We run a rescue-robotics field group that searches collapsed buildings and inspects damaged plant. We need a low tracked robot with an arm, driven by radio, to go in before people do.

1. Quantity: 5 a year. Parts and bought-in work should stay under 9,000 euro per robot.
2. Size: at most 900 mm long and 550 mm wide, to pass broken doorways. The body without its arm is at most 230 mm high.
3. Mass: 22 kg, so that two people can carry it over rubble.
4. Driving: 0.4 m/s on the level, slopes of 35°, and single steps of 80 mm.
5. Arm: lift 0.5 kg at 650 mm from its mounting. Grip objects up to 45 mm across, approach them from above or from the side, and turn them by half a turn.
6. Power: 24 V system, 0.7 hours per charge. It charges in place from our 25.2 V, 3 A chargers, which have 5.5 x 2.5 mm barrel plugs.
7. Stop: a button on the robot cuts all drive power. After a stop the robot must not roll away, the arm must not fall, and the hand must not drop its load. Video stays on.
8. Sight: one view for driving and one of the hand, over our 5 GHz link.
9. Environment: dry weather, dust, mud, loose stones, and rebar that pokes from below.
10. Making: we have a general workshop with mills, lathes, saws, a press brake, welding and several kinds of 3D printer. Local suppliers do laser and water-jet cutting, gear cutting, castings, moulding, extrusion, grinding, painting, anodising and circuit boards.

---

**What the ground asks**

At 22 kg the robot weighs 216 N. I expect to end heavier, so I size the drive for 25 kg, or 245 N. A 35° slope takes 245 × sin 35° = 141 N. The lower belt runs will slide on plastic guides, and with a friction of 0.3 that adds about 60 N. So the tracks must pull about 200 N.

The 80 mm step is harder. A track end with a 28-tooth T10 pulley, and a belt whose tread reaches 10 mm beyond its cords, has its axle 55 mm above the ground, so the edge meets it 25 mm above centre. Larger pulleys everywhere would raise the whole body. I put a flipper at each corner instead, with its large end outward. A 40-tooth pulley there has its centre 74 mm up, only 6 mm below the edge, and the four flippers stretch the footprint from 300 to 635 mm.

Should the flippers have motors? Lifting one end takes 123 N × 0.168 m = 20.7 N m per pair. That means two more geared motors of about 1 kg each, with drivers. Mass and the cost aim both speak against it. I leave the flippers free to swing and drive only their belts, so they ride up by traction. Stops limit them to 25° down, and to 36° up in front. The rear pair stops 15° above flat, so that it props the hull on a step.

**Three belts from one motor**

Each side has one sealed 24 V, 150 W planetary motor with a spring brake, rated at 8 N m. Two of them pull 16 / 0.0446 = 359 N. At 107 rpm the belt runs at 0.5 m/s.

The flipper's pivot shaft must pass through the track axle, so the motor can't sit there. A 43:45 gear pair moves it 66 mm inboard. The axle becomes a hollow 25 mm sleeve that carries two pulleys under the main belt and one in the flipper. The main belt turns the other sleeve, and that one drives the second flipper.

The motors are 164 mm long and the hull is 112 mm wide inside. Motors along the hull would need bevel gears. I lay them across it, one forward and one aft, and let each tail reach into the opposite track inside a printed guard. The 118 mm battery fits between them with 3.8 mm to spare on each side, which leaves 1 mm beside the walls of its cradle.

A 15 mm shaft of 7075 joins each flipper pair. If one flipper carries a whole end, the shaft sees 123 N × 0.168 m = 20.7 N m. Its weakest section is at the end flats, where an M6 hole runs up the middle. Counted as an 11.2 x 9.9 mm rectangle less that hole, it sees about 95 MPa, against a shear yield of about 290 MPa. Shocks, fatigue and the notch where the flats end still have to be worked out. Over 444 mm the shaft twists by about 4°, and I accept that in front. The rear pair props the hull, so a sheet bridge ties it as well. The bridge carries a fin that meets a rubber pad on the tray.

The main axles stand 0.4 mm closer than the belt's length asks, so a belt slips on slack. Two cams then lift an acetal shoe under the upper run.

**An arm that stays up without power**

Stretched out, the grip point lies 230 + 375 + 149 = 754 mm from the shoulder. The payload alone asks 0.5 × 9.81 × 0.754 = 3.7 N m there. With the arm's own weight I estimate 11 N m at the shoulder and 5 at the elbow, to be confirmed by weighing.

Bus servos would be the simple choice throughout, but a large one gives 2.5 N m continuously and goes limp without power. So both lifting joints get worms:

- **Shoulder:** a 10 N m worm gearmotor through 18:72 teeth. The joint is rated at 18 N m.
- **Elbow:** a 1.1 N m motor inside the upper arm turns a single-start worm and a 32-tooth wheel. At 30% efficiency that is 1.1 × 32 × 0.3 = 10.6 N m. The worm's lead angle is atan(1.25/16) = 4.5°, so it locks at rest while friction stays above 0.08. Shaking could still make it creep. That is to be tested, and if it does, the elbow motor needs a brake.

Yaw, forearm roll, wrist pitch and hand roll use servos, since their loads are small. Yaw gains 24:60 teeth and runs on a crossed roller bearing. Two 6803 bearings keep the forearm's bending off its roll servo.

The arm is made of 30 and 20 mm aluminium tubes. Their weakest section is at a 13 mm hole for leads in the upper arm. Even the 30 N m that the driver allows the shoulder gives only about 52 MPa there, or some 155 MPa with the notch effect of the hole's edge, against a yield of 275 MPa, so stiffness and joints set the sizes.

One servo closes two geared fingers. Its 1 N m gives 1 / (2 × 0.044) = 11 N at each pad. With a friction of 0.5 that holds 11 N, against a load of 4.9 N. The jaws lean inward so that the pads are parallel at 41 mm, near the largest object.

**Making five a year**

Moulds and dies would be spread over a handful of parts, so the cost aim rules them out. Most plates are laser-cut, and their bearing seats and pockets are then milled. Sheet parts are bent with an inner radius of one thickness. Rings and shafts are turned. Gear cases, guards, battery cradle, palm and fingers are printed in PETG.

The pulleys are milled from acetal plate. A single 100 mm wide pulley would need a cutter that reaches 50 mm down a narrow groove. Two 30 mm pulleys, cut half from each side, need 15 mm, and their grooves have round bottoms for the end mill. Motors, belts, bearings, servos, encoders, drivers and the bronze worm wheel are bought.

**Power, stop and cables**

A 22.2 V, 12 Ah pack holds 266 Wh. The stop button and a watchdog sit in series with the coil of the drive relay. Computer and cameras are fed ahead of that relay. Brakes hold the tracks and worms hold the arm. A small separate feed lets the servos keep their pose and grip.

The arm's tubes are blocked by a motor and by solid spigots, so cables run outside in loops. Through the turret they pass a 15 mm bore.

**Assembly and service**

Each hull side is built flat with its motor and gears, then the two are joined by cross members. Idle sleeves, belts and side plates follow. The pivot shafts line up the sleeves before the side plates are tightened. Then come the tray, the yaw unit, the battery from below, the bulkheads, the flippers, and the arm from shoulder to hand. The lid halves slide in from the sides.

**Check against the brief**

- Length 785 mm with the flippers straight out, or about 820 mm over the folded arm's hand, width 473 mm over the pivot screws, body 203 mm high over the driving camera: met. Front flippers that an obstacle pushes up would reach 275 mm at 60°, so they stop at 36°: 55 + 74 + 169 × sin 36° = 228 mm. About 0.6 mm of yield in the stops' rubber would use up what is left, so their stiffness has to be worked out. The undersides of their tips then rise to only 55 + 99 - 74 = 80 mm, just the height of your step, so climbing is to be tested with this stop. The arm stands above that, with its shoulder axis at 221 mm.
- Mass 22 kg: missed. My estimate is about 25 kg. I know no cheap way to shed 3 kg, and the changes below add a little. Can your two people carry some 13 kg each?
- Speed 0.5 m/s at 24 V, and about 0.42 m/s when the pack is down to 20 V: met, as level ground takes only some 74 N of the rated 359 N. Slope: 359 N against about 200 N, met for pull; grip needs a friction of 0.7 and is to be tested. Against tipping, a centre of mass midway between the axles must lie below 150 / tan 35° = 214 mm. Weighing must confirm both its place and its height.
- Step of 80 mm: to be tested, since free flippers depend on traction. The friction they need has to be worked out first.
- 0.5 kg at 650 mm: met at 754 mm on level ground, with 11 and 5 N m on a shoulder and elbow rated at 18 and 9. Stretched across a 35° slope, the arm asks 11 × sin 35° = 6.3 N m of a yaw drive rated at 6, so the controller keeps it folded there, by the computer's tilt sensor.
- Grip: the pads open to 52 mm at their inner ends and wider at the tips, met. Approach and half a turn: met with six axes, the last turning ±150°.
- 24 V: met, with a pack that falls from 25.2 to 20 V. Run time: both tracks at rated load take 15 A × 24 V = 360 W and the computer 15 W, so 266 / 375 = 0.71 h. That leaves nothing for the arm, brakes and cameras, so 0.7 hours needs easier driving than that, and is to be tested once the load of a typical search is worked out.
- Charging in place: met, in somewhat over 4 hours. A diode in the charging line leaves the pack a few tenths of a volt short of full.
- Stop: met by layout, with brakes, worms and holding feed to be tested. Of the drives' supply, only the small feed that keeps pose and grip stays live. With the main switch off, yaw, forearm roll, wrist and gripper go limp. A load could then drop, or the arm swing downhill at whoever switched it off, so the fingers need a closing spring and the yaw a spring-applied brake. Both are still to be sized, and room for the brake has to be found among the arm's cables under the turret.
- Two views over 5 GHz: met by layout, with cameras on lid and palm and a 5 GHz radio in the computer. Its range through rubble, and its match with your link, are to be tested.
- Dust, mud, stones, rebar: belly plate, skirts and bulkheads close the hull, but their seams have no gaskets and the shoulder's gears no cover, so this is to be tested. Those gears bite with up to 30 / 0.036 = 830 N and can crush a finger, so they need a printed cover. It has to enclose the sector's whole sweep on both sides, and yet go on round its hub, the cheek and the motor plate's fork, which is still to be worked out. The model that follows has no gear cover, finger spring, yaw brake or closed tray, and it can't be released without them, nor before you have agreed to its mass. Dust and mud are missed at the electronics tray, which is open by at least 20 mm nearly all round under its lid. The lid also has an open port of 40 x 84 mm and a 2 mm slit round the turret, and the turret plate has a slot of 46 x 12 mm where the sector gear dips in. Walls, covers and seals must close all of these and the 15 mm cable holes, yet leave the main switch and charging socket within reach, and the heat they keep in has to be worked out. Nor is the robot fit for rain.
- Five a year: met with processes that need no moulds or dies of their own.
- Cost: not costed, so your 9,000 euro isn't shown to be met. Parts and bought-in work must be priced before release. Free flippers, laser-cut plate, prints and bought drives serve it.

Other points stay open. A track motor comes out only by stripping its side: does that suit your repairs? The shoulder has no slip clutch, so a blow goes into its teeth. It needs one, or teeth proven by a sum for such blows. The sleeve has only 1 mm of wall between the outer key seat and the bush, so its stress has to be worked out, or the key shortened. The cable loops can snag, and need a guard that lets them bend.

design.py (build123d, millimetres) builds the pieces and their assembly, and ends with product, the parts list, where each made piece names the folder of its shop programs. Its other words: bodies: what moves as one, the first standing still; joins: how the copies of a body hold; joints: a tree, each at 0 in the pose drawn; stops: copies that meet at the end of a range; couples: gears, screws, belts and cables; order: each copy with the way it comes from, and how far; show: about six seconds of the product at work; yearly: how many are made in a year; spec: the ratings, loads, sizes and flows of such a product; drives: what moves each axis; tools: tool points with their payload; harnesses: wires and cables with their ends, holds and runs, cut to length; tolerances: datums, sizes and fits that matter, by piece. Part 1 of 6:

FILE: design.py
"""Tracked rescue robot: two main tracks, four passive flippers, an electronics tray and a six-axis arm with a gripper.

The chassis frame lies midway between the flipper pivots, at their height: x forward, y left, z up.
"""
import math
from collections import defaultdict, namedtuple
from contextlib import contextmanager

from build123d import *


# ---------------------------------------------------------------- sizes
# Belts and pulleys, T10 tooth form
BELT_PITCH = 10
BELT_LAND = 0.88  # from the cords to the land between the teeth
BELT_BACK = 10  # from the cords to the face of the tread
BELT_TOOTH_H, BELT_TOOTH_ROOT, BELT_TOOTH_TIP = 2.5, 5.3, 3.5
TRACK_TEETH, TRACK_SPOKES, TIP_TEETH, TIP_SPOKES = 28, 5, 40, 6
MAIN_BELT_TEETH, MAIN_BELT_W = 88, 100
FLIPPER_BELT_TEETH, FLIPPER_BELT_W = 68, 32
PULLEY_W, PULLEY_HUB_R, PULLEY_RIM, SPOKE_W = 30, 18, 8.5, 4
GROOVE_R, GROOVE_DEPTH, GROOVE_FLANK = 2.3, 3.9, 25  # round-bottomed for an end mill
TRACK_R, TIP_R = (teeth * BELT_PITCH / math.tau for teeth in (TRACK_TEETH, TIP_TEETH))
GUIDE_R = round(TRACK_R - BELT_LAND - BELT_TOOTH_H - 0.3, 1)  # where the guides meet the belts' teeth
AXLE_Z = TRACK_R + BELT_BACK

# Hull and main tracks; y values are distances from the middle plane
BELT_EASE = 0.4  # the axles stand so much closer than the belt is long, so that it slips on slack
AXLE_X = ((MAIN_BELT_TEETH - TRACK_TEETH) * BELT_PITCH / 2 - BELT_EASE) / 2
PLATE_R, PLATE_T = 50, 8
HULL_Y, SIDE_Y = 56, 170  # inner faces of the hull plate and the side plate
HULL_DEPTH, HULL_TOP = 26, 32  # below and above the axles: the hull clears the ground by 28.6
SKIRT_R, SKIRT_T = 48, 1.5  # past the belt's cords
SKIRT_Y = HULL_Y + PLATE_T + SKIRT_T  # its face toward the track
SIDE_WEB, SIDE_RIM, SIDE_BOSS_R = 3, 5, 25
SIDE_SLOT, SIDE_HOLE_X, SIDE_HOLE_D = (66, 9), 80, 8
BEARING_LIP_D = 34
MAIN_BELT_Y = 118
BAR, BAR_BOLT_Y = 15, 37  # cross members
BELLY_T, BELLY_X, BELLY_LIP, BELLY_ANGLE = 3, 158, 46, 30
BELLY_Z, TRAY_Z = BELLY_T - HULL_DEPTH, 68
UPPER_BARS = [(x, TRAY_Z - BAR / 2) for x in (-125, 0, 125)]
LOWER_BARS = [(x, BELLY_Z + BAR / 2) for x in (-116, 116)]
BULKHEAD_T, BULKHEAD_H, BULKHEAD_LEAN, BULKHEAD_SCREWS = 1.5, 80, 13, (16, 50)  # its screws, down from the tray
SEAM = 0.3  # round skirts and bulkheads
TRACK_SPACERS, SMALL_BAR = [(-36, -17), (36, -17)], 12
TRACK_SPAN = SIDE_Y + PLATE_T - SIDE_WEB - SKIRT_Y
GUIDE_L, GUIDE_T, RAMP_R, RAMP_L = 232, 10, 30, 18
INNER_GUIDE_SCREWS, OUTER_GUIDE_SCREWS = ([(x, GUIDE_T / 2 - GUIDE_R) for x in xs] for xs in ((-80, 36), (-80, 80)))
GUIDE_SKIN, GUIDE_POCKET, GUIDE_POCKET_Y, GUIDE_RIB = 3, (44, 70), 56, 5
TENSIONER_L, TENSIONER_W, TENSIONER_T, TENSIONER_NOSE = 256, 64, 4, 10
SPINE_W, SPINE_H, SPINE_L, SPINE_END_H, SPINE_END_L = 23, 18, 150, 11, 228  # under the tensioner
PEG_L, PEG_H = 6, 36
CAM_X, CAM_Z, CAM_D, CAM_W, CAM_THROW, CAM_SHAFT_D, CAM_STUD_D = 36, 19.2, 20, 12, 4.5, 10, 6
CAM_PIN_L, CAM_STUD_L, CAM_THREAD_L, CAM_SLOT = 9, 11, 9.5, (1.5, 2)
CAM_TURN = -10  # half a turn of both cams, from -90 to 90, takes up belts of 879.3 to 882.5
TENSIONER_TOP = CAM_Z + CAM_THROW * math.sin(math.radians(CAM_TURN)) + CAM_D / 2 + SPINE_H
BATTERY, PACK_OUTLET, PACK_OUTLET_AT = (118, 100, 62), (8, 20, 8), (-36, 36)
CRADLE_FLOOR, CRADLE_WALL, CRADLE_H, CRADLE_PLAY = 6, 2.5, 28, 0.3
CRADLE_PITCH, CRADLE_EAR_D = (130, 80), 9  # its screws stand beyond the pack's ends
STRAP_X, STRAP_W, STRAP_T = 20, 20, 1.5

# Track drive
TRACK_MODULE, TRACK_GEAR_TEETH, TRACK_PINION_TEETH, TRACK_FACE = 1.5, 45, 43, 12
TRACK_CENTRES = TRACK_MODULE * (TRACK_GEAR_TEETH + TRACK_PINION_TEETH) / 2
MOTOR_X = AXLE_X - TRACK_CENTRES
MOTOR_D, MOTOR_HEAD_L, MOTOR_L, MOTOR_BOSS_D, MOTOR_PCD = 42, 62, 164, 22, 34
MOTOR_SHAFT_D, MOTOR_SHAFT_L, PINION_HUB_L = 12, 32, 9
MOTOR_GLAND = (0, 26, -94)
CASE_R, CASE_WALL, CASE_PLAY = 38.5, 2.2, 1.2
MOTOR_TAIL_L, GUARD_R, GUARD_PLAY = 30, 22.5, 0.2
SLEEVE_D, SLEEVE_Y, SLEEVE_L, RING_D = 25, 53, 168, 28.5
THRUST_RING_L = 3
GEAR_Y = HULL_Y + PLATE_T + THRUST_RING_L
PULLEY_YS = (85, 137, 187.5)  # inner faces: two under the main belt, one in the flipper
CIRCLIP_T, CIRCLIP_GROOVE_D, CIRCLIP_GROOVE_W = 1.2, 23.9, 1.3  # DIN 471
PIVOT_D, PIVOT_FLAT, BUSH_D, BUSH_L = 15, 5, 17, 15
BUSH_BORE, PIVOT_GROUND_D = PIVOT_D + 0.02, PIVOT_D - 0.05  # ISO 3547 wrapped bushes in H7 seats; hard anodising brings their shaft to f7
FLAT_PLAY = 0.04  # off each flat of a shaft in a broached hole; the end screw clamps the joint
FLAT_TOLERANCE = 0.035  # plus or minus, on each flat of the pivot shaft
STACK_PLAY, FLIPPER_PLAY = 0.4, 0.5  # along the axle, for the sawn spacers and the acetal's growth

# Flippers: u along the flipper from its pivot, v upward
FLIPPER_L = 168.9
FLIPPER_TAPER = math.degrees(math.asin((TIP_R - TRACK_R) / FLIPPER_L))  # by so much a level floor lifts them
FRONT_LIFT, REAR_LIFT = 36, 15  # the rear pair stops so far above flat, and props the hull on a step
FLIPPER_DROOP = 25  # hanging so, a pair climbs out of a gap with a friction of 0.41
FLIPPER_STOPS = {"front": (-FLIPPER_DROOP, FRONT_LIFT), "rear": (-FLIPPER_DROOP, FLIPPER_TAPER + REAR_LIFT)}
FLIPPER_T, INNER_Y, OUTER_Y = 3, 180, 222
FLIPPER_SPAN = OUTER_Y - INNER_Y - FLIPPER_T
FLIPPER_MID_Y = OUTER_Y - FLIPPER_SPAN / 2
FLIPPER_SMALL_R, FLIPPER_LARGE_R, FLIPPER_NECK = 51, 69, 36
TENSION_SLOT, FLIPPER_BEVEL = (-3, 12), 1  # the slot's ends, from the tip axle
PIVOT_HUB_D, PIVOT_HUB_T, PIVOT_HUB_PCD, HUB_TURN = 30, 6, 23.5, 22.5
STOP_R, BUFFER_D, BUFFER_RING_D = 35, 17, 20
FLIPPER_BUSH_D = 34
SPACER_D = 10
SHOE_L, SHOE_H, SHOE_MID, SHOE_PITCH = 70, 16, 77, 46
TOP_SPACER = (72, 34)
BRIDGE_T, BRIDGE_V, BRIDGE_STEP = 3, 31, 8
BRIDGE_U, BRIDGE_END = 100, 210  # the front pair is joined by its shaft alone
BRIDGE_SCREWS = [(112, 15), (140, 15), (196, 15)]
BRIDGE_LAP = (56, 80)
LAP_SCREWS = [(u, sum(BRIDGE_LAP) / 2) for u in (112, 155, 198)]
BRIDGE_HAND_HOLE, BRIDGE_HAND_HOLE_D = (160, 12), 40
FIN_Y, FIN_T, FIN_U, FIN_TOP, FIN_NOSE_U, FIN_NOSE_H = -72, 6, (110, 184), 84, 30, 14
FIN_SCREWS = [(u, FIN_Y) for u in (118, 147, 176)]
FIN_STOP_T, FIN_STOP_SCREW_Y, FIN_PAD_W, FIN_PAD_H = 4, 12, 8, 20
ENCODER_D, ENCODER_T, ENCODER_SCREW_R = 40, 11, 17
SENSOR_SCREW_YS = (12, 22)

# Tray and lid
TRAY_X, TRAY_Y, TRAY_H, SHEET_T = 163, 175, 40, 2
WALL_HOLE, WALL_HOLE_D, WALL_MOUNT_AT, WALL_MOUNT_W = (-28, 14), 7, (30, 25), 20  # on the right wall: x, height
FLOOR_Z = TRAY_Z + SHEET_T
RAIL, RAIL_Y = 20, 170.5  # 20 mm profile with 6 mm slots
RAIL_X = TRAY_X - RAIL / 2
RAIL_BOLT_INSET = 9.5
FIN_GAP = 10  # the fin's nose meets its pad between the rails
FIN_STOP_SCREWS = [(FIN_STOP_SCREW_Y, z) for z in (0, RAIL)]
RAIL_WASHER_T = 2
REAR_RAIL_L, STUB_RAIL_L = RAIL_Y - FIN_Y - FIN_GAP / 2, RAIL_Y + FIN_Y - FIN_GAP / 2
CORNER_Y = RAIL_Y - RAIL_BOLT_INSET
SHORT_POSTS = [(RAIL_X, -CORNER_Y), (RAIL_X, CORNER_Y), (-RAIL_X, CORNER_Y), (-RAIL_X, FIN_Y + FIN_GAP / 2 + RAIL_BOLT_INSET)]
SHORT_POSTS += [(RAIL_X, -82), (RAIL_X, 82), (-RAIL_X, 82)]
LONG_POSTS = [(-RAIL_X, FIN_Y - FIN_GAP / 2 - RAIL_BOLT_INSET), (-RAIL_X, -CORNER_Y)]
LID_X, LID_Z, LID_T = (-176, 180), FLOOR_Z + 3 * RAIL, 3
LID_TOP = LID_Z + LID_T
LID_SEAM = 0.4  # the halves slide out from under the arm
HATCH_AT, HATCH, HATCH_OPENING_AT, HATCH_OPENING = (-126, -138), (96, 68), (-115, -138), (46, 48)
HATCH_SCREW = (-85, -111)
PORT_AT, PORT, PORT_BAR = (-128, 14), (40, 84), 9
PORT_SCREWS = [(PORT_AT[0], PORT_AT[1] + side * (PORT[1] + PORT_BAR) / 2) for side in (-1, 1)]
ANTENNA_AT, ANTENNA = (-114, 127), (95, 58, 2.5)
DRIVE_CAMERA_AT, DRIVE_CAMERA_LEAD = (167, 34), (153, 60)
CAMERA, CAMERA_EAR_Y = (24, 24, 15), 15
SWITCH_HOLE_D, SWITCH_RISE, SWITCH_SCREW_Y = 12.2, 20, 11
STOP_HOLE_D, STOP_RISE, STOP_BACK = 16.2, 19.5, 26
STOP_BUTTON_AT, MAIN_SWITCH_AT, CHARGE_SOCKET_AT = (100, FLOOR_Z + 30), (-108, FLOOR_Z + 10), (-145, FLOOR_Z + 10)  # y, and z of the rail's slot
CHARGE_SOCKET_BACK = 18

# What the tray holds
BOARD_T, BOARD_INSET = 1.6, 4
POWER_AT, POWER_BOARD = (-68, -128), (96, 80)
MAIN_FUSE_AT, SWITCH_PADS_AT, PACK_PADS_AT = (-39, 2), (-20, -2), (0, 28)  # on the power board
CONTROL_AT, CONTROL_BOARD = (-45, 122), (100, 76)
DRIVERS_AT, DRIVER = [(24, -138), (103, -138)], (72, 60)
LOW_STANDOFF, HIGH_STANDOFF, STANDOFF_D = 8, 25, 4.2
COMPUTER_AT, COMPUTER, COMPUTER_PITCH = (85, 125), (104, 88, 36), 75  # VESA 75
CONVERTER_AT, CONVERTER, CONVERTER_PITCH = (-92, 38), (40, 70, 22), 56
GROMMETS, GROMMET_HOLE_D, GROMMET_BORE = [(-70, -22), (36, -36)], 30, 24
CLIP_D, CLIP_T, CLIP_W, CLIP_REACH = 6.4, 1.2, 10, 11
TIE_MOUNT_W, TIE_MOUNT_H = 10, 3.4
TIES_ON_FLOOR = {"converter": (-40, -44, 90), "computer near": (-20, -62, 30), "computer far": (22, 10, 90), "CAN near": (-6, -80, 70), "CAN far": (34, 14, 90),
                 "front encoder": (46, 14, 90), "arm supply": (62, -84, 0), "arm": (70, 52, -15), "stop near": (-102, -10, 150), "stop far": (-122, 76, 90),
                 "left track": (-22, -46, -25)}  # x, y, turn
TIES_UNDER_FLOOR = {"right track": (78, -6, 75), "front pivot": (52, 6, 30), "rear pivot": (-78, 18, -60), "pack": (-146, 0, 90)}
PACK_TAIL_TIE = (-112, 26)  # inside the right hull plate
FLOOR_CLIP_AT, TURRET_CLIPS = (100, 20), [(-42, -8), (-42, 26)]

# Yaw
YAW_X, YAW_PLATE_Z, YAW_PLATE_T = 64, 115, 5
YAW_BOLTS = [(x, y) for x, _ in UPPER_BARS[1:] for y in (-BAR_BOLT_Y, BAR_BOLT_Y)]
SLEW_BORE, SLEW_D, SLEW_T, SLEW_INNER_PCD, SLEW_OUTER_PCD, SLEW_RACE_D = 20, 70, 12, 28, 57, 41.5
YAW_MODULE, YAW_GEAR_TEETH, YAW_PINION_TEETH = 1.5, 60, 24
YAW_CENTRES = YAW_MODULE * (YAW_GEAR_TEETH + YAW_PINION_TEETH) / 2
YAW_GEAR_H, YAW_GEAR_BORE, YAW_SPIGOT_D, YAW_PINION_H = 13, 17.5, 40, 9
YAW_SWING, YAW_STOP_R, YAW_OVERRUN = 150, 75, 3
YAW_POST_L, YAW_POST_STUD = YAW_PLATE_Z - FLOOR_Z, 12
CABLE_WAY_D, YAW_ENCODER_TURN, YAW_ENCODER_EAR_T = 15, 210, 3
TURRET_D, TURRET_T = 164, 6
TURRET_TOP = YAW_PLATE_Z + YAW_GEAR_H + TURRET_T
TURRET_SCREWS = [(x, y) for x in (-20, 20) for y in (-24, 24)]

# Shoulder and upper arm
SHOULDER_H, SHOULDER_ANGLE = 32, 140.5
SHOULDER_SWING, SHOULDER_OVERRUN = (0, 180), 1.5
SHOULDER_STOP_R, SHOULDER_STOP_ANGLE, STOP_GROOVE_DEPTH = 20, 212, 4
CHEEK_YS, CHEEK_R, CHEEK_FOOT, CHEEK_SCREW_X = (-66, 44), 21, 56, 20  # inner faces of the cheeks
SHOULDER_MODULE, SECTOR_TEETH, SHOULDER_PINION_TEETH = 1, 72, 18
PINION_BEARING = 195  # direction from the shoulder axis to its pinion
SHOULDER_CENTRES = SHOULDER_MODULE * (SECTOR_TEETH + SHOULDER_PINION_TEETH) / 2
PINION_X, PINION_Z = (SHOULDER_CENTRES * f(math.radians(PINION_BEARING)) for f in (math.cos, math.sin))
SECTOR_Y, SECTOR_HUB_L, SECTOR_FACE, SECTOR_MID, SECTOR_BACK = 42, 13, 10, 15, 15
WORM_BOX_X, WORM_BOX_H, WORM_BOX_T, WORM_CAN_D, WORM_CAN_END = (-46, 18), 40, 28, 36, -128
WORM_BOX_SCREWS, WORM_BOSS_D = [(-33, -15), (-33, 15), (13, 15)], 16
MOTOR_PLATE_Y, MOTOR_PLATE_T, MOTOR_PLATE_X = -48, 6, (-42, 20)
PINION_GAP, PINION_LUG_R, PINION_BRIDGE_X, PINION_BRIDGE_BEVEL = 12, 15, (-24, -11), 9
MOTOR_PLATE_W = 2 * MOTOR_PLATE_T + PINION_GAP
MOTOR_PLATE_FEET = [(x, MOTOR_PLATE_T / 2) for x in (-15, -3, 8)] + [(8, MOTOR_PLATE_W - MOTOR_PLATE_T / 2)]
MOTOR_PLATE_PIN_X, CHEEK_PIN_X = 16, 10
JOINT_SHAFT_D, HUB_D = 15, 28
ARM_D, TUBE_WALL, ARM_OFFSET = 30, 1.5, 12
ROOT_FACE, ROOT_SPIGOT_L, ROOT_SCREWS = 20, 40, (12, 32)
ARM_TUBE_L, ARM_BORE, ARM_LEAD_HOLE = 165, 27.4, 52
UPPER_ARM_L = 230

# Elbow, in the upper arm's frame
ELBOW_ANGLE = -121.5
WORM_MODULE, WHEEL_TEETH, WORM_D, WORM_L, WHEEL_FACE = 1.25, 32, 16, 28, 10
WORM_LEAD = math.pi * WORM_MODULE
WORM_BEVEL = 3  # to below the root, so that the thread ends blunt
WHEEL_HELIX, HOB_OVERSIZE = 5.6, 2  # the slant of the worm's thread at the wheel's throat; of the hob's radius
ELBOW_OFFSET = ARM_OFFSET + (WORM_D + WORM_MODULE * WHEEL_TEETH) / 2
BOX_X, BOX_FLOOR, BOX_Y, BOX_Z, BOX_WALL, CAP_T = (194, 263), 10, 27, (-56, 7), 8, 9
CAP_SCREWS = [(y, z) for y in (-23, 23) for z in (-50, 1)]
SOCKET_D, SOCKET_BORE, SOCKET_DEPTH, SOCKET_WEB, SOCKET_PCD = 38, 29.6, 30, 4, 31
LUG_REACH, LUG_W, LUG_Z, PINCH_R, PINCH_SEAT, SLIT_W, CROSS_SLIT_W = 25, 20, (-16, -3), 20, 7, 2.5, 1.5  # the socket's clamp
ELBOW_MOTOR_D, ELBOW_MOTOR_L, ELBOW_MOTOR_PCD, ELBOW_MOTOR_BOSS_D = 26, 100, 16, 10
WORM_SCREW_X = 206
COVER_T, HOOD_T, HOOD_R, COVER_SCREWS = 1.5, 2, 24.8, [(x, y) for x in (-20, 20) for y in (-23, 23)]
ARM_STRAP_X, ARM_STRAP_W, STRAP_TURN, BUNDLE_D = 162, 12, 150, 7
ARM_TIE_X, ARM_TIE_W, ARM_TIE_TURN, LEADS_D = 81, 4.8, 172, 3.4  # holds the elbow motor's leads beyond their hole
LOOP_TIE_X, LOOP_TIE_TURN = 120, 130  # far enough up the arm to leave the shoulder's loop room to bend
SQUARE = 9
SHAFT_SQUARE = SQUARE - 2 * FLAT_PLAY
BOX_CLIP_Z, CLIP_SPACER_L = 40, 8

# Forearm, from the elbow axis
FORK_Y, FORK_T, FORK_R, FORK_X, FORK_BLOCK_T, FORK_SCREW_Z = 28, 4, 13, 47, 14, 7
FOREARM_D, SPIGOT_D, SPIGOT_L, SPIGOT_SCREWS = 20, 16.8, 28, (7, 21)
ROLL_X, MOUNT_T, ROLL_HOUSING_T, ROLL_HOUSING_WEB, ROLL_HOUSING_R = 182, 6, 22, 4, 17
HORN_ROOM = 8.6
ROLL_SKIRT_D, ROLL_SKIRT_L, ROLL_SKIRT_PLAY, ROLL_RELIEF_D, ROLL_RELIEF_L = 28.2, 2, 0.02, 10, 1
OUTER_TUBE_X, OUTER_TUBE_L = 205, 119
HUB_BOARD, HUB_BOARD_Z, HUB_BOARD_X = (40, 36), 21, 109
HUB_SCREWS = [(-17, 15), (17, -15)]

# Bus servos: the output is z, the case runs back along -x
Servo = namedtuple("Servo", "length width depth nose horn_d horn_h horn_pcd horn_thread socket")
LARGE_SERVO = Servo(58.5, 33.5, 44, 13.75, 26, 3, 22, 2.5, -35)
SMALL_SERVO = Servo(46.5, 28.5, 34, 11.25, 20.5, 2.5, 16, 2, -16)
SERVO_INSET = 3.25
INNER_TUBE_X = FORK_X + FORK_BLOCK_T
INNER_TUBE_L = ROLL_X - LARGE_SERVO.depth - MOUNT_T - INNER_TUBE_X
FOREARM_L = OUTER_TUBE_X + OUTER_TUBE_L + MOUNT_T + LARGE_SERVO.length - LARGE_SERVO.nose

# Hand, from the wrist's pitch axis
WRIST_ANGLE, FINGER_ANGLE, FINGER_SWING = -11, 10, 36
YOKE_X, YOKE_R, YOKE_T = 27, 15, 2.5
HAND_BOARD_X = 42
PALM_X = YOKE_X + SMALL_SERVO.depth + SMALL_SERVO.horn_h
PALM_WALL, PALM_Z, PALM_Y, CAMERA_Z = 6.5, 19, (-22, 33), 25
PALM_ARM_T, PALM_INNER_WALL, PALM_WEB = 10.5, 2.7, 1.8
FINGER_MODULE, FINGER_TEETH = 1.5, 18
FINGER_X, FINGER_Y = PALM_WALL + SMALL_SERVO.length - SMALL_SERVO.nose, FINGER_MODULE * FINGER_TEETH / 2
FINGER_L, FINGER_T, FINGER_NOTCH, PAD_T = 52, 5, 8, 2
FINGER_Z = SMALL_SERVO.depth / 2 + SMALL_SERVO.horn_h
JAW_L, JAW_T, JAW_HOOK = 30, 6, 22  # the jaws lean inward: their tips meet, and their pads are parallel 41 apart
PIN_D, PIN_GROOVE_D, PIN_GROOVE_W, E_CLIP_T = 4, 3.2, 0.7, 0.6  # DIN 6799
LAMP_AT, LAMP_D, LAMP_L = (8, -13, -34), 16, 30

# Standard parts
LEAD_IN = 0.4
EDGE_BREAK = 0.4  # on the cut edges of plates that are too long for the tumbler
PRESS, PLASTIC_PRESS = 0.02, 0.08  # of a bearing or pin in its seat
SLIP = 0.03  # the play of a bearing ring that is bonded, where no anvil can back a press fit
PITCH = {2: 0.4, 2.5: 0.45, 3: 0.5, 4: 0.7, 5: 0.8, 6: 1}  # ISO 261
CLEARANCE = {2: 2.4, 2.5: 2.9, 3: 3.4, 4: 4.5, 5: 5.5, 6: 6.6}  # ISO 273
CAP_HEAD = {2: (3.8, 1.5), 2.5: (4.5, 2), 3: (5.5, 2.5), 4: (7, 3), 5: (8.5, 4), 6: (10, 5)}  # ISO 4762: across, key
BUTTON_HEAD = {2.5: (4.7, 1.5), 3: (5.7, 2), 4: (7.6, 2.5), 5: (9.5, 3), 6: (10.5, 4)}  # ISO 7380: across, key
SUNK_HEAD = 2.24  # ISO 10642, in diameters
CLINCH_D = 5.4  # the hole for an M4 self-clinching nut
INSERT_D = {2: 3, 3: 4}  # the holes for heat-set inserts
LONG_INSERT_L = 5
DOWEL, STOP_PIN = (3, 10), (6, 12)  # ISO 8734 m6: diameter, length
DOWEL_SLIP_D = 3.02  # in the piece that lifts off
KEYWAY = {4: (2.5, 1.8), 5: (3, 2.3)}  # DIN 6885: depth in the shaft, in the hub
BEARING_FLANGE = (26.5, 1.5)  # F6901
BEARINGS = {"6805": (25, 37, 7), "6000": (10, 26, 8), "6901": (12, 24, 6), "F6901": (12, 24, 6), "6802": (15, 24, 5), "6803": (17, 26, 5), "6706": (30, 37, 4), "608": (8, 22, 7)}

# ---------------------------------------------------------------- features
PX, NX, PY, NY, PZ, NZ = (1, 0, 0), (-1, 0, 0), (0, 1, 0), (0, -1, 0), (0, 0, 1), (0, 0, -1)
ORIGIN = (0, 0, 0)
CUT = Mode.SUBTRACT
STANDING = (Align.CENTER, Align.CENTER, Align.MIN)
# kind: "clear", "tap", "ream", or "seat" for a bored recess with a flat floor
Drilled = namedtuple("Drilled", "kind at way d depth through sink counterbore", defaults=(True, 0, None))
# outside and inside: steps (diameter, from z, to z)
Round = namedtuple("Round", "outside inside", defaults=((),))
HOLES = defaultdict(list)


def at(point=ORIGIN, z=PZ, x=None):
    """A place: where the origin lies, and where z and x point."""
    return Location(Plane(point, x_dir=x, z_dir=z))


def raised(angle):
    """A turn that lifts x toward z."""
    return Rot(0, -angle, 0)


def circle_of(pcd, count=4, start=45):
    return [polar(pcd / 2, start + k * 360 / count) for k in range(count)]


def corners(size, inset=0, centre=(0, 0)):
    return [(centre[0] + i * (size[0] / 2 - inset), centre[1] + j * (size[1] / 2 - inset)) for i in (-1, 1) for j in (-1, 1)]


def level(points, z):
    return [(x, y, z) for x, y in points]


def drilled(points, way, d, depth, kind="clear", through=True):
    return [Drilled(kind, point, way, d, depth, through) for point in points]


def clear(points, way, size, depth, sunk=False, counterbore=0):
    recess = (CAP_HEAD[size][0] + 0.5, counterbore) if counterbore else None
    return [Drilled("clear", point, way, CLEARANCE[size], depth, True, SUNK_HEAD * size * sunk, recess) for point in points]


def tapped(points, way, size, depth, through=False):
    return drilled(points, way, size, depth, "tap", through)


def reamed(points, way, d, depth, through=True):
    return drilled(points, way, d, depth, "ream", through)


def seats(points, way, d, depth, through=False):
    return [Drilled("seat", point, way, d, depth, through, d + 2 * LEAD_IN) for point in points]


def bearing_seats(points, way, number, tight=PRESS):
    _, d, width = BEARINGS[number]
    return seats(points, way, round(d - tight, 2), width)


def block(xs, ys, zs, mode=Mode.ADD):
    with Locations((min(xs), min(ys), min(zs))):
        Box(abs(xs[1] - xs[0]), abs(ys[1] - ys[0]), abs(zs[1] - zs[0]), align=Align.MIN, mode=mode)


def rod(point, way, d, length, mode=Mode.ADD):
    with Locations(at(point, way)):
        Cylinder(d / 2, length, align=STANDING, mode=mode)


def cone(point, way, d, end_d, length, mode=Mode.ADD):
    with Locations(at(point, way)):
        Cone(d / 2, end_d / 2, length, align=STANDING, mode=mode)


def spigot(point, way, d, length):
    """A pin that enters a tube, with its lead-in."""
    rod(point, way, d, length - LEAD_IN)
    cone(Vector(point) + Vector(way) * (length - LEAD_IN), way, d, d - 2 * LEAD_IN, LEAD_IN)


def drill(holes):
    for hole in holes:
        rod(hole.at, hole.way, hole.d, hole.depth, CUT)
        if hole.sink:
            cone(hole.at, hole.way, hole.sink, hole.d, (hole.sink - hole.d) / 2, CUT)
        if hole.counterbore:
            rod(hole.at, hole.way, *hole.counterbore, CUT)
        if hole.kind == "tap" and not hole.through:  # the tap drill runs three pitches further
            rod(hole.at, hole.way, hole.d - PITCH[hole.d], hole.depth + 3 * PITCH[hole.d], CUT)


def stepped(steps, side):
    """The line (r, z) along the outside (side 1) or the bore (side -1) of a turned piece, with a lead-in at each end."""
    line = [(d / 2, z) for d, *span in steps for z in span]
    (r0, z0), (r1, z1) = line[0], line[-1]
    first = [(r0 - side * LEAD_IN, z0), (r0, z0 + LEAD_IN)] if r0 else []
    last = [(r1, z1 - LEAD_IN), (r1 - side * LEAD_IN, z1)] if r1 else []
    return (first or line[:1]) + line[1:-1] + (last or line[-1:])


def turned(shape):
    inside = shape.inside or [(0, shape.outside[0][1], shape.outside[-1][2])]
    with BuildSketch(Plane.XZ) as half:
        Polygon(*stepped(shape.outside, 1), *reversed(stepped(inside, -1)), align=None)
    revolve(half.sketch, Axis.Z)


def ring(d, bore, length):
    return Round([(d, 0, length)], [(bore, 0, length)])


def key_seat(shaft_d, middle, width, length):
    """A pocket for a key on the +x side of a shaft."""
    with BuildSketch(Plane((shaft_d / 2 - KEYWAY[width][0], 0, middle), x_dir=PZ, z_dir=PX)) as pocket:
        SlotOverall(length, width)
    extrude(pocket.sketch, amount=width, mode=CUT)


def keyway(bore, width, length):
    block((0, bore / 2 + KEYWAY[width][1]), (-width / 2, width / 2), (0, length), CUT)


def flange(start, end, t, leg, angle=90):
    """Bends a straight leg up from the edge start-end of a sheet that lies to its left; the inner radius is one thickness."""
    along = Vector(*end) - Vector(*start)
    out = along.normalized().cross(Vector(PZ))
    arc = lambda radius, turn: Vector(0, 2 * t) + Vector(*polar(radius, turn - 90))
    run = Vector(*polar(leg, angle))
    with BuildSketch(Plane(Vector(*end), x_dir=out, z_dir=-along)) as section:
        with BuildLine():
            for radius in (t, 2 * t):
                ThreePointArc(arc(radius, 0), arc(radius, angle / 2), arc(radius, angle))
            Line(arc(t, 0), arc(2 * t, 0))
            Polyline(arc(t, angle), arc(t, angle) + run, arc(2 * t, angle) + run, arc(2 * t, angle))
        make_face()
    extrude(section.sketch, amount=along.length, dir=-along)


def tapered_slot(r1, r2, length):
    """The face round two circles on the x axis."""
    lean = 90 + math.degrees(math.asin((r2 - r1) / length))
    a, b = Vector(*polar(r1, lean)), Vector(length, 0) + Vector(*polar(r2, lean))
    with BuildSketch() as outline:
        with BuildLine():
            ThreePointArc(a, (-r1, 0), (a.X, -a.Y))
            Line((a.X, -a.Y), (b.X, -b.Y))
            ThreePointArc((b.X, -b.Y), (length + r2, 0), b)
            Line(b, a)
        make_face()
    return outline.sketch


def stop_slot(radius, start, end, d, play=0.3):
    """A curved slot whose ends meet a round of that diameter at the two angles."""
    spare = math.degrees(play / radius)
    with BuildSketch() as slot:
        with BuildLine(mode=Mode.PRIVATE):
            way = CenterArc(ORIGIN, radius, start + spare, end - start - 2 * spare)
        SlotArc(way, d + 2 * play)
    return slot.sketch


def double_d(d, flat):
    with BuildSketch() as outline:
        Circle(d / 2)
        Rectangle(2 * flat, 2 * d, mode=Mode.INTERSECT)
    return outline.sketch


def gear_outline(module, teeth, backlash):
    """Involute teeth of 20 degrees, the first one on +x."""
    pitch_r = module * teeth / 2
    base_r, tip_r, root_r = pitch_r * math.cos(math.radians(20)), pitch_r + module, pitch_r - 1.25 * module
    unwound = lambda r: math.tan(roll := math.acos(min(base_r / r, 1))) - roll
    half = lambda r: math.degrees((math.pi * module / 2 - backlash) / (2 * pitch_r) + unwound(pitch_r) - unwound(r))
    foot_r, step = max(base_r, root_r), 360 / teeth
    with BuildLine() as tooth:
        for side in (-1, 1):
            ThreePointArc(*[polar(r, side * half(r)) for r in (foot_r, pitch_r, tip_r)])
            if foot_r > root_r:
                Line(polar(root_r, side * half(root_r)), polar(foot_r, side * half(foot_r)))
        CenterArc(ORIGIN, tip_r, -half(tip_r), 2 * half(tip_r))
        CenterArc(ORIGIN, root_r, half(root_r), step - 2 * half(root_r))
    return Face(Wire([edge.rotate(Axis.Z, k * step) for k in range(teeth) for edge in tooth.edges()]))


def cut_teeth(module, teeth, length):
    extrude(gear_outline(module, teeth, 0.08 * module), amount=length, both=True, mode=Mode.INTERSECT)


def pulley_outline(teeth, spokes):
    """A T10 pulley, the first groove and the first spoke on +x."""
    pitch_r = teeth * BELT_PITCH / math.tau
    rim_r = pitch_r - BELT_LAND - 0.06
    centre = Vector(rim_r - GROOVE_DEPTH + GROOVE_R, 0)
    foot = centre + Vector(*polar(GROOVE_R, 90 + GROOVE_FLANK))
    mouth = foot + Vector(*polar(GROOVE_DEPTH, GROOVE_FLANK))
    with BuildSketch() as groove:
        with BuildLine():
            ThreePointArc(foot, centre - Vector(GROOVE_R, 0), (foot.X, -foot.Y))
            Polyline((foot.X, -foot.Y), (mouth.X, -mouth.Y), mouth, foot)
        make_face()
    with BuildSketch() as windows:
        Circle(round(pitch_r - PULLEY_RIM))
        Circle(PULLEY_HUB_R, mode=CUT)
        with PolarLocations(rim_r / 2, spokes):
            Rectangle(rim_r, SPOKE_W, mode=CUT)
        fillet(windows.vertices(), 5.5)
    with BuildSketch() as outline:
        Circle(rim_r)
        add(windows.sketch, mode=CUT)
        with PolarLocations(0, teeth):
            add(groove.sketch, mode=CUT)
    return outline.sketch


# ---------------------------------------------------------------- hull and main tracks
AXLES = [(-AXLE_X, 0), (AXLE_X, 0)]
MOTOR_SCREWS = [(MOTOR_X + x, y) for x, y in circle_of(MOTOR_PCD)]
CASE_SCREWS = [(MOTOR_X + TRACK_CENTRES / 2, 32), (MOTOR_X - CASE_R - 3, 0), (MOTOR_X + TRACK_CENTRES / 2, -32)]  # the last lies below the hull plate
GUARD_SCREWS = [(x - MOTOR_X, y) for x, y in (polar(27, 35), polar(27, -35), polar(26, 136))]
CAMS = [(-CAM_X, CAM_Z), (CAM_X, CAM_Z)]


def hull_end(down, out=0, end=1):
    """A point so far down the hull's slanted end from the tray, and so far out from it."""
    x, z, _ = (Pos(TRAY_X - 2, TRAY_Z) * Rot(0, 0, BULKHEAD_LEAN) * Pos(out, -down)).position
    return end * x, z


def both_ends(half):
    return [*half, *[(-x, y) for x, y in reversed(half)]]


HOLES["Hull plate"] = [
    *bearing_seats(level(AXLES, PLATE_T), NZ, "6805"),
    *seats([(MOTOR_X, 0, PLATE_T)], NZ, MOTOR_BOSS_D + 0.1, PLATE_T, through=True),
    *clear(level(MOTOR_SCREWS, PLATE_T), NZ, 4, PLATE_T, sunk=True),
    *clear(level(UPPER_BARS + LOWER_BARS[1:], PLATE_T), NZ, 5, PLATE_T, sunk=True),
    *clear(level(TRACK_SPACERS + LOWER_BARS[:1], PLATE_T), NZ, 5, PLATE_T),
    *drilled(level(CAMS, PLATE_T), NZ, CAM_STUD_D + 0.1, PLATE_T),
    *clear(level(CASE_SCREWS[:2] + GUARD_SCREWS, PLATE_T), NZ, 3, PLATE_T),
    *[hole for end in (-1, 1) for hole in tapped(level([hull_end(down, 0, end) for down in BULKHEAD_SCREWS], PLATE_T / 2), (*polar(-end, end * BULKHEAD_LEAN), 0), 3, 8)]]


def make_hull_plate():
    chin = hull_end(BULKHEAD_H + 5)
    heel = (chin[0] - (chin[1] + HULL_DEPTH) / math.tan(math.radians(BELLY_ANGLE)), -HULL_DEPTH)
    with BuildPart() as plate:
        with BuildSketch() as outline:
            Polygon(*both_ends([heel, chin, hull_end(10), hull_end(10, -11), (AXLE_X + 4, HULL_TOP)]), align=None)  # a horn at each end backs the bulkhead
            fillet(outline.vertices(), 2)
            with Locations(*UPPER_BARS):  # ears that reach up to the tray
                add(tapered_slot(BAR / 2 - 0.2, 15, 32), rotation=-90)
            with Locations(*AXLES):
                Circle(BEARING_LIP_D / 2, mode=CUT)
            with Locations((-MOTOR_X, 0)):  # the other side's motor reaches through
                Circle(MOTOR_D / 2, mode=CUT)
            with Locations((0, (HULL_TOP - HULL_DEPTH) / 2)):
                RectangleRounded(52, 40, 10, mode=CUT)
        extrude(amount=PLATE_T)
        drill(HOLES["Hull plate"])
    return plate.part


def make_track_skirt():  # walls the track's loop and the hull's side up to the tray, guides the belt's edge and backs the gear case
    with BuildPart() as skirt:
        with BuildSketch():
            SlotCenterToCenter(2 * AXLE_X, 2 * SKIRT_R)
            Polygon(*both_ends([hull_end(BULKHEAD_H / 2, BULKHEAD_T), hull_end(2 * SEAM, BULKHEAD_T)]), align=None)
            for points, d in ((AXLES, BEARING_LIP_D), ([(MOTOR_X, 0)], MOTOR_BOSS_D), ([(-MOTOR_X, 0)], MOTOR_D), (TRACK_SPACERS + LOWER_BARS[:1], CLEARANCE[5]),
                              (CAMS, CLEARANCE[CAM_STUD_D]), (INNER_GUIDE_SCREWS, CLEARANCE[4]), (CASE_SCREWS + GUARD_SCREWS, CLEARANCE[3])):
                with Locations(*points):
                    Circle(d / 2, mode=CUT)
            with Locations(*[(x, TRAY_Z) for x, _ in UPPER_BARS]):  # for the screws in the hull plate's ears
                SlotCenterToCenter(BAR, 12, rotation=90, mode=CUT)
            with Locations((-CONVERTER_AT[0], TRAY_Z)):  # for the head of the converter's screw
                SlotOverall(10, 5.4, mode=CUT)
        extrude(amount=SKIRT_T)
    return skirt.part


BULKHEAD_HOLES = [(side * (HULL_Y + PLATE_T / 2), -down) for side in (-1, 1) for down in BULKHEAD_SCREWS]


def make_bulkhead():  # shuts an end of the hull between belly plate, skirts and tray; the pack's plug lies behind the rear one
    with BuildPart() as bulkhead:
        with BuildSketch():
            with Locations((0, -2 * SEAM)):
                RectangleRounded(2 * (HULL_Y + PLATE_T - SEAM), BULKHEAD_H, 1, align=(Align.CENTER, Align.MAX))
            with Locations(*BULKHEAD_HOLES):
                Circle(CLEARANCE[3] / 2, mode=CUT)
        extrude(amount=BULKHEAD_T)
    return bulkhead.part


GUARD_DEPTH = MOTOR_L - HULL_Y - SKIRT_Y + 1
HOLES["Motor guard"] = drilled(level(GUARD_SCREWS, 0), PZ, INSERT_D[3], 8, through=False)


def make_motor_guard():  # cases and props the tail of the other side's motor; its hollow face fills the nip and scrapes the idle pulley
    with BuildPart() as guard:
        with BuildSketch():
            with Locations((-MOTOR_X, 0)):
                Circle(GUARD_R)
                Rectangle(TRACK_CENTRES / 2, 2 * GUARD_R, align=(Align.MAX, Align.CENTER))
            with Locations(*GUARD_SCREWS[:2]):
                Circle(5.5)
            with Locations(AXLES[0]):
                Circle(TRACK_R, mode=CUT)
        extrude(amount=GUARD_DEPTH + CASE_WALL)
        rod((-MOTOR_X, 0, 0), PZ, MOTOR_D - 2 + 2 * GUARD_PLAY, GUARD_DEPTH - MOTOR_TAIL_L, CUT)
        rod((-MOTOR_X, 0, 0), PZ, MOTOR_D - 3, GUARD_DEPTH, CUT)
        drill(HOLES["Motor guard"])
    return guard.part


CASE_H = GEAR_Y + TRACK_FACE + CASE_PLAY + CASE_WALL - SKIRT_Y
HOLES["Gear case"] = drilled(level(CASE_SCREWS, 0), PZ, INSERT_D[3], 9, through=False)


def make_gear_case():  # keeps the grease in and the grit out; a grease-filled gap seals it on the sleeve
    dome_d, dome_h = HUB_D + 2 * (CASE_PLAY + CASE_WALL), CASE_H + PINION_HUB_L + 1
    with BuildPart() as case:
        with BuildSketch():
            with Locations((MOTOR_X + TRACK_CENTRES / 2, 0)):
                SlotCenterToCenter(TRACK_CENTRES, 2 * CASE_R)
            SlotCenterPoint((MOTOR_X, 0), CASE_SCREWS[1], 10)
        extrude(amount=CASE_H)
        rod((MOTOR_X, 0, 0), PZ, dome_d, dome_h)
        for x in (MOTOR_X, AXLE_X):
            rod((x, 0, 0), PZ, 2 * (CASE_R - CASE_WALL), CASE_H - CASE_WALL, CUT)
        rod((MOTOR_X, 0, 0), PZ, dome_d - 2 * CASE_WALL, dome_h - CASE_WALL, CUT)
        rod((AXLE_X, 0, 0), PZ, RING_D + 0.8, CASE_H, CUT)
        drill(HOLES["Gear case"])
    return case.part


STOP_SCREWS = [(side * (AXLE_X - STOP_R), 0) for side in (-1, 1)]
HOLES["Side plate"] = [
    *bearing_seats(level(AXLES, 0), PZ, "6805"),
    *tapped(level(STOP_SCREWS, 0), PZ, 6, PLATE_T, through=True),
    *clear(level(TRACK_SPACERS, PLATE_T - SIDE_WEB), PZ, 5, SIDE_WEB),
    *drilled(level(CAMS, PLATE_T - SIDE_WEB), PZ, CAM_STUD_D + 0.2, SIDE_WEB),
    *clear(level(OUTER_GUIDE_SCREWS, PLATE_T - SIDE_WEB), PZ, 4, SIDE_WEB)]


def make_side_plate():
    with BuildPart() as plate:
        with BuildSketch():
            SlotCenterToCenter(2 * AXLE_X, 2 * PLATE_R)
            SlotOverall(*SIDE_SLOT, mode=CUT)
            with GridLocations(2 * SIDE_HOLE_X, 0, 2, 1):
                Circle(SIDE_HOLE_D / 2, mode=CUT)
            with Locations(*AXLES):
                Circle(BEARING_LIP_D / 2, mode=CUT)
        extrude(amount=PLATE_T)
        with BuildSketch():  # pocket on the track's side, round a boss for each bearing and its stop
            SlotCenterToCenter(2 * AXLE_X, 2 * (PLATE_R - SIDE_RIM))
            with PolarLocations(AXLE_X - STOP_R, 2):
                add(tapered_slot(9, SIDE_BOSS_R, STOP_R), mode=CUT)
        extrude(amount=PLATE_T - SIDE_WEB, mode=CUT)
        drill(HOLES["Side plate"])
    return plate.part


HOLES["Cross member"] = [
    *tapped([(0, -HULL_Y, 0)], PY, 5, 12), *tapped([(0, HULL_Y, 0)], NY, 5, 12),
    *tapped([(0, y, BAR / 2) for y in (-BAR_BOLT_Y, BAR_BOLT_Y)], NZ, 5, BAR, through=True),
    *tapped([(BAR / 2, -y, 0) for y in SENSOR_SCREW_YS], NX, 3, 8)]


def make_cross_member():
    with BuildPart() as bar:
        Box(BAR, 2 * HULL_Y, BAR)
        drill(HOLES["Cross member"])
    return bar.part


HOLES["Track spacer"] = [*tapped([ORIGIN], PZ, 5, 12), *tapped([(0, 0, TRACK_SPAN)], NZ, 5, 12)]


def make_track_spacer():
    with BuildPart() as spacer:
        Box(SMALL_BAR, SMALL_BAR, TRACK_SPAN, align=STANDING)
        drill(HOLES["Track spacer"])
    return spacer.part


RAMP_X, CREST_X = GUIDE_L / 2 - RAMP_L, TENSIONER_L / 2 - TENSIONER_NOSE


def cut_ramps(start, top):
    """Curves both ends of a guide's top away, so that the belt's teeth ride onto it."""
    with BuildSketch(Plane.XZ) as profile:
        with Locations((0, top - RAMP_R)):
            SlotCenterToCenter(2 * start, 2 * RAMP_R)
    extrude(profile.sketch, amount=GUIDE_L, both=True, mode=Mode.INTERSECT)


HOLES["Belt guide"] = [*tapped([(x, 0, GUIDE_T / 2) for x, _ in INNER_GUIDE_SCREWS], PY, 4, 14),
                       *tapped([(x, TRACK_SPAN, GUIDE_T / 2) for x, _ in OUTER_GUIDE_SCREWS], NY, 4, 14)]


def make_belt_guide():  # the main belt's lower run slides on its unbroken face; drawn upside down
    notch_x, notch_y = MOTOR_X - 26, CASE_H + 1
    with BuildPart() as guide:
        with BuildSketch():
            Rectangle(GUIDE_L, TRACK_SPAN, align=(Align.CENTER, Align.MIN))
            Polygon((notch_x - 16, 0), (GUIDE_L, 0), (GUIDE_L, notch_y), (notch_x, notch_y), align=None, mode=CUT)  # room for the gear case; no edge lies along the teeth
        extrude(amount=GUIDE_T)
        with BuildSketch():  # pockets in its back
            with Locations((0, GUIDE_POCKET_Y)):
                with GridLocations(GUIDE_POCKET[0] + GUIDE_RIB, 0, 4, 1):
                    RectangleRounded(*GUIDE_POCKET, 8)
        extrude(amount=GUIDE_T - GUIDE_SKIN, mode=CUT)
        cut_ramps(RAMP_X, GUIDE_T)
        drill(HOLES["Belt guide"])
    return guide.part


def make_belt_tensioner():  # two cams lift it under the main belt's upper run, and its noses reach over the pulleys; its face lies on z = 0
    groove, fork = CAM_W + 1, CAM_SHAFT_D + 0.8
    with BuildPart() as shoe:
        for length, width, height in ((TENSIONER_L, TENSIONER_W, TENSIONER_T), (SPINE_END_L, SPINE_W, SPINE_END_H), (SPINE_L, SPINE_W, SPINE_H)):
            Box(length, width, height, align=(Align.CENTER, Align.CENTER, Align.MAX))
        with BuildSketch(Plane.XY.offset(-TENSIONER_T)):  # hollows the spine, but for a pad over each cam
            SlotOverall(2 * CAM_X - CAM_D, groove)
            with GridLocations(2 * CAM_X + CAM_D + SPINE_L, 0, 2, 1):
                SlotOverall(SPINE_L, groove)
        extrude(amount=-SPINE_H, mode=CUT)
        with BuildSketch(Plane.XY.offset(-SPINE_H)):  # pegs that straddle each cam and its shaft
            with GridLocations(2 * CAM_X, 0, 2, 1):
                with GridLocations(fork + PEG_L, (SPINE_W + groove) / 2, 2, 2):
                    Rectangle(PEG_L, (SPINE_W - groove) / 2)
        extrude(amount=SPINE_H - PEG_H)
        cut_ramps(CREST_X, 0)
    return shoe.part


CAM_MID = MAIN_BELT_Y - SKIRT_Y
CAM_LOBE, CAM_END = (CAM_MID - CAM_W / 2, CAM_MID + CAM_W / 2), TRACK_SPAN + CAM_STUD_L
TENSION_CAM = Round([(CAM_STUD_D, SEAM - CAM_PIN_L, SEAM), (CAM_SHAFT_D, SEAM, TRACK_SPAN), (CAM_STUD_D, TRACK_SPAN, CAM_END)])


def make_tension_cam():  # turned from outside by its slot, then locked to the side plate by a nut
    with BuildPart() as cam:
        turned(TENSION_CAM)
        rod((CAM_THROW, 0, CAM_LOBE[0]), PZ, CAM_D, CAM_W)
        block((-CAM_D, CAM_D), (-CAM_SLOT[0] / 2, CAM_SLOT[0] / 2), (CAM_END - CAM_SLOT[1], CAM_END), CUT)
    return cam.part

BELLY_SCREWS = [(x, y) for x, _ in LOWER_BARS for y in (-BAR_BOLT_Y, BAR_BOLT_Y)]
CRADLE_SCREWS = corners(CRADLE_PITCH)
HOLES["Belly plate"] = clear(level(CRADLE_SCREWS, 0), PZ, 3, BELLY_T, sunk=True)


def make_belly_plate():
    half = HULL_Y - 0.5
    with BuildPart() as plate:
        Box(2 * BELLY_X, 2 * half, BELLY_T, align=STANDING)
        for end in (-1, 1):
            flange((end * BELLY_X, -end * half), (end * BELLY_X, end * half), BELLY_T, BELLY_LIP, BELLY_ANGLE)
        drill(clear(level(BELLY_SCREWS, 0), PZ, 5, BELLY_T) + HOLES["Belly plate"])
    return plate.part


HOLES["Battery cradle"] = drilled(level(CRADLE_SCREWS, 0), PZ, INSERT_D[3], CRADLE_FLOOR)
STRAP_GROOVE = STRAP_T + 0.5


def make_battery_cradle():  # walls the pack in on four sides; the straps pass under its floor, inside the belly plate
    nest = [size + 2 * CRADLE_PLAY for size in BATTERY[:2]]
    with BuildPart() as cradle:
        rounded_box((nest[0] + 2 * CRADLE_WALL, nest[1] + 2 * CRADLE_WALL, CRADLE_H), 2 + CRADLE_WALL)
        with BuildSketch():  # ears
            with GridLocations(0, CRADLE_PITCH[1], 1, 2):
                SlotCenterToCenter(CRADLE_PITCH[0], CRADLE_EAR_D)
        extrude(amount=CRADLE_FLOOR)
        with BuildSketch(Plane.XY.offset(CRADLE_FLOOR)):
            RectangleRounded(*nest, 2)
        extrude(amount=CRADLE_H, mode=CUT)
        with BuildSketch():  # lightening
            with GridLocations(4 * STRAP_X + 7, 0, 2, 1):
                RectangleRounded(16, 60, 5)
        extrude(amount=CRADLE_FLOOR, mode=CUT)
        for x in (-STRAP_X, STRAP_X):
            lane = (x - STRAP_W / 2 - 1, x + STRAP_W / 2 + 1)
            block(lane, (-HULL_Y, HULL_Y), (0, STRAP_GROOVE), CUT)
            for side in (-1, 1):
                block(lane, (side * BATTERY[1] / 2, side * HULL_Y), (0, CRADLE_H), CUT)
        drill(HOLES["Battery cradle"])
    return cradle.part


CIRCLIP_ZS = (HULL_Y + PLATE_T - BEARINGS["6805"][2] - CIRCLIP_GROOVE_W - SLEEVE_Y, PULLEY_YS[2] + PULLEY_W - SLEEVE_Y)
SLEEVE_KEYS = [(GEAR_Y + TRACK_FACE / 2 - SLEEVE_Y, 12), *[(y + PULLEY_W / 2 - SLEEVE_Y, 25) for y in PULLEY_YS]]  # middle, length
DRIVE_SLEEVE = Round(
    [(SLEEVE_D, 0, CIRCLIP_ZS[0]), (CIRCLIP_GROOVE_D, CIRCLIP_ZS[0], CIRCLIP_ZS[0] + CIRCLIP_GROOVE_W),
     (SLEEVE_D, CIRCLIP_ZS[0] + CIRCLIP_GROOVE_W, CIRCLIP_ZS[1]),
     (CIRCLIP_GROOVE_D, CIRCLIP_ZS[1], CIRCLIP_ZS[1] + CIRCLIP_GROOVE_W), (SLEEVE_D, CIRCLIP_ZS[1] + CIRCLIP_GROOVE_W, SLEEVE_L)],
    [(BUSH_D, 0, BUSH_L), (PIVOT_D + 0.5, BUSH_L, SLEEVE_L - BUSH_L), (BUSH_D, SLEEVE_L - BUSH_L, SLEEVE_L)])


def make_drive_sleeve():
    with BuildPart() as sleeve:
        turned(DRIVE_SLEEVE)
        for middle, length in SLEEVE_KEYS:
            key_seat(SLEEVE_D, middle, 5, length)
    return sleeve.part


THRUST_RING = ring(RING_D, SLEEVE_D + 0.1, THRUST_RING_L)
SEAL_RING = ring(RING_D, SLEEVE_D + 0.1, PULLEY_YS[0] - GEAR_Y - TRACK_FACE)
IDLER_SPACER = ring(RING_D, SLEEVE_D + 0.1, PULLEY_YS[0] - HULL_Y - PLATE_T)
PULLEY_SPACER = ring(RING_D, SLEEVE_D + 0.1, PULLEY_YS[1] - PULLEY_YS[0] - PULLEY_W - STACK_PLAY)
JOURNAL_RING = ring(RING_D, SLEEVE_D + 0.1, PULLEY_YS[2] - SIDE_Y - BEARINGS["6805"][2] - STACK_PLAY)


def plain_turned(shape):
    with BuildPart() as piece:
        turned(shape)
    return piece.part


def make_thrust_ring():
    return plain_turned(THRUST_RING)


def make_seal_ring():  # turns in the gear case's opening
    return plain_turned(SEAL_RING)


def make_idler_spacer():  # takes the gear's place on the undriven sleeves
    return plain_turned(IDLER_SPACER)


def make_pulley_spacer():
    return plain_turned(PULLEY_SPACER)


def make_journal_ring():  # the inner flipper plate rides on it
    return plain_turned(JOURNAL_RING)


HOLES["Track pulley"] = seats([(0, 0, PULLEY_W)], NZ, SLEEVE_D + 0.04, PULLEY_W, through=True)


def make_track_pulley():
    with BuildPart() as pulley:
        extrude(pulley_outline(TRACK_TEETH, TRACK_SPOKES), amount=PULLEY_W)
        drill(HOLES["Track pulley"])
        keyway(SLEEVE_D, 5, PULLEY_W)
    return pulley.part


TRACK_GEAR = ring(TRACK_MODULE * (TRACK_GEAR_TEETH + 2), SLEEVE_D + 0.03, TRACK_FACE)
HOLES["Track gear"] = drilled(level(circle_of(44, 6, 30), TRACK_FACE), NZ, 11, TRACK_FACE)  # lightening


def make_track_gear():
    with BuildPart() as gear:
        turned(TRACK_GEAR)
        cut_teeth(TRACK_MODULE, TRACK_GEAR_TEETH, TRACK_FACE + 1)
        keyway(SLEEVE_D, 5, TRACK_FACE)
        drill(HOLES["Track gear"])
    return gear.part


PINION_L = TRACK_FACE + PINION_HUB_L
TRACK_PINION = Round([(TRACK_MODULE * (TRACK_PINION_TEETH + 2), 0, TRACK_FACE), (HUB_D, TRACK_FACE, PINION_L)], [(MOTOR_SHAFT_D, 0, PINION_L)])
HOLES["Track pinion"] = [*tapped([(HUB_D / 2, 0, PINION_L - PINION_HUB_L / 2)], NX, 4, 8, through=True),
                         *drilled(level(circle_of(42, 8, 22.5), 0), PZ, 12, TRACK_FACE)]  # lightening


def make_track_pinion():
    with BuildPart() as pinion:
        turned(TRACK_PINION)
        cut_teeth(TRACK_MODULE, TRACK_PINION_TEETH, PINION_L + 1)
        keyway(MOTOR_SHAFT_D, 4, PINION_L)
        drill(HOLES["Track pinion"])
    return pinion.part


# ---------------------------------------------------------------- flippers
HUB_FACE_Y = OUTER_Y + FLIPPER_T + PIVOT_HUB_T
PIVOT_END = HUB_FACE_Y - 0.2  # short of the hub's face, so that the washer clamps it
PIVOT_SHAFT = Round([(PIVOT_GROUND_D, -PIVOT_END, PIVOT_END)])
HOLES["Pivot shaft"] = [*tapped([(0, 0, -PIVOT_END)], PZ, 6, 13), *tapped([(0, 0, PIVOT_END)], NZ, 6, 13)]


def make_pivot_shaft():
    with BuildPart() as shaft:
        turned(PIVOT_SHAFT)
        for end in (-1, 1):
            for side in (-1, 1):
                block((side * (PIVOT_FLAT - FLAT_PLAY), side * PIVOT_D), (-PIVOT_D, PIVOT_D), (end * OUTER_Y, end * PIVOT_END), CUT)
        drill(HOLES["Pivot shaft"])
    return shaft.part


PIVOT_HUB = ring(PIVOT_HUB_D, 2 * PIVOT_FLAT, PIVOT_HUB_T)
PIVOT_HUB_BORE = PIVOT_D + 0.03  # broached
HOLES["Pivot hub"] = tapped(level(circle_of(PIVOT_HUB_PCD, 4, HUB_TURN), 0), PZ, 3, PIVOT_HUB_T, through=True)


def make_pivot_hub():  # takes the flipper's torque from the shaft's flats
    with BuildPart() as hub:
        turned(PIVOT_HUB)
        extrude(double_d(PIVOT_HUB_BORE, PIVOT_FLAT), amount=PIVOT_HUB_T, mode=CUT)
        drill(HOLES["Pivot hub"])
    return hub.part


SHOE_PLACE = Rot(0, 0, -FLIPPER_TAPER) * Pos(SHOE_MID, SHOE_H / 2 - GUIDE_R)
FLIPPER_SPACERS = [tuple((SHOE_PLACE * Pos(x, 0)).position)[:2] for x in (-SHOE_PITCH / 2, SHOE_PITCH / 2)] + [TOP_SPACER]


def flipper_outline():
    """Parallel along the neck, then flaring to the large end; with the holes that both plates share."""
    neck, tip = Vector(FLIPPER_NECK, FLIPPER_SMALL_R), Vector(FLIPPER_L, 0)
    back = neck - tip
    touch = tip + Vector(*polar(FLIPPER_LARGE_R, math.degrees(math.atan2(back.Y, back.X) - math.acos(FLIPPER_LARGE_R / back.length))))
    with BuildSketch() as outline:
        with BuildLine():
            for side in (-1, 1):
                FilletPolyline((0, side * FLIPPER_SMALL_R), (neck.X, side * neck.Y), (touch.X, side * touch.Y), radius=150)
            CenterArc(ORIGIN, FLIPPER_SMALL_R, 90, 180)
            ThreePointArc((touch.X, -touch.Y), (FLIPPER_L + FLIPPER_LARGE_R, 0), touch)
        make_face()
        with Locations(tip + Vector(sum(TENSION_SLOT) / 2, 0)):
            SlotCenterToCenter(TENSION_SLOT[1] - TENSION_SLOT[0], CLEARANCE[5], mode=CUT)
        with Locations(*FLIPPER_SPACERS):
            Circle(CLEARANCE[4] / 2, mode=CUT)
    return outline.sketch


HOLES["Outer flipper plate"] = [hole for z, way in ((0, PZ), (FLIPPER_T, NZ))  # a set sunk from each face, as it serves both sides
                                for hole in clear(level(circle_of(PIVOT_HUB_PCD, 4, HUB_TURN * way[2]), z), way, 3, FLIPPER_T, sunk=True)]


def make_outer_flipper_plate():
    with BuildPart() as plate:
        extrude(flipper_outline(), amount=FLIPPER_T, dir=PZ)
        chamfer([edge for face in plate.faces().filter_by(Plane.XY) for edge in face.outer_wire().edges()], FLIPPER_BEVEL)
        extrude(double_d(PIVOT_D + 0.2, PIVOT_FLAT + 0.1), amount=FLIPPER_T, mode=CUT)
        drill(HOLES["Outer flipper plate"])
    return plate.part


INNER_PLATES = {"front": "Inner flipper plate", "rear": "Rear inner flipper plate"}
for name in INNER_PLATES.values():
    HOLES[name] = seats([(0, 0, FLIPPER_T)], NZ, FLIPPER_BUSH_D, FLIPPER_T, through=True)
HOLES[INNER_PLATES["rear"]] += drilled(level(BRIDGE_SCREWS, FLIPPER_T), NZ, CLINCH_D, FLIPPER_T)
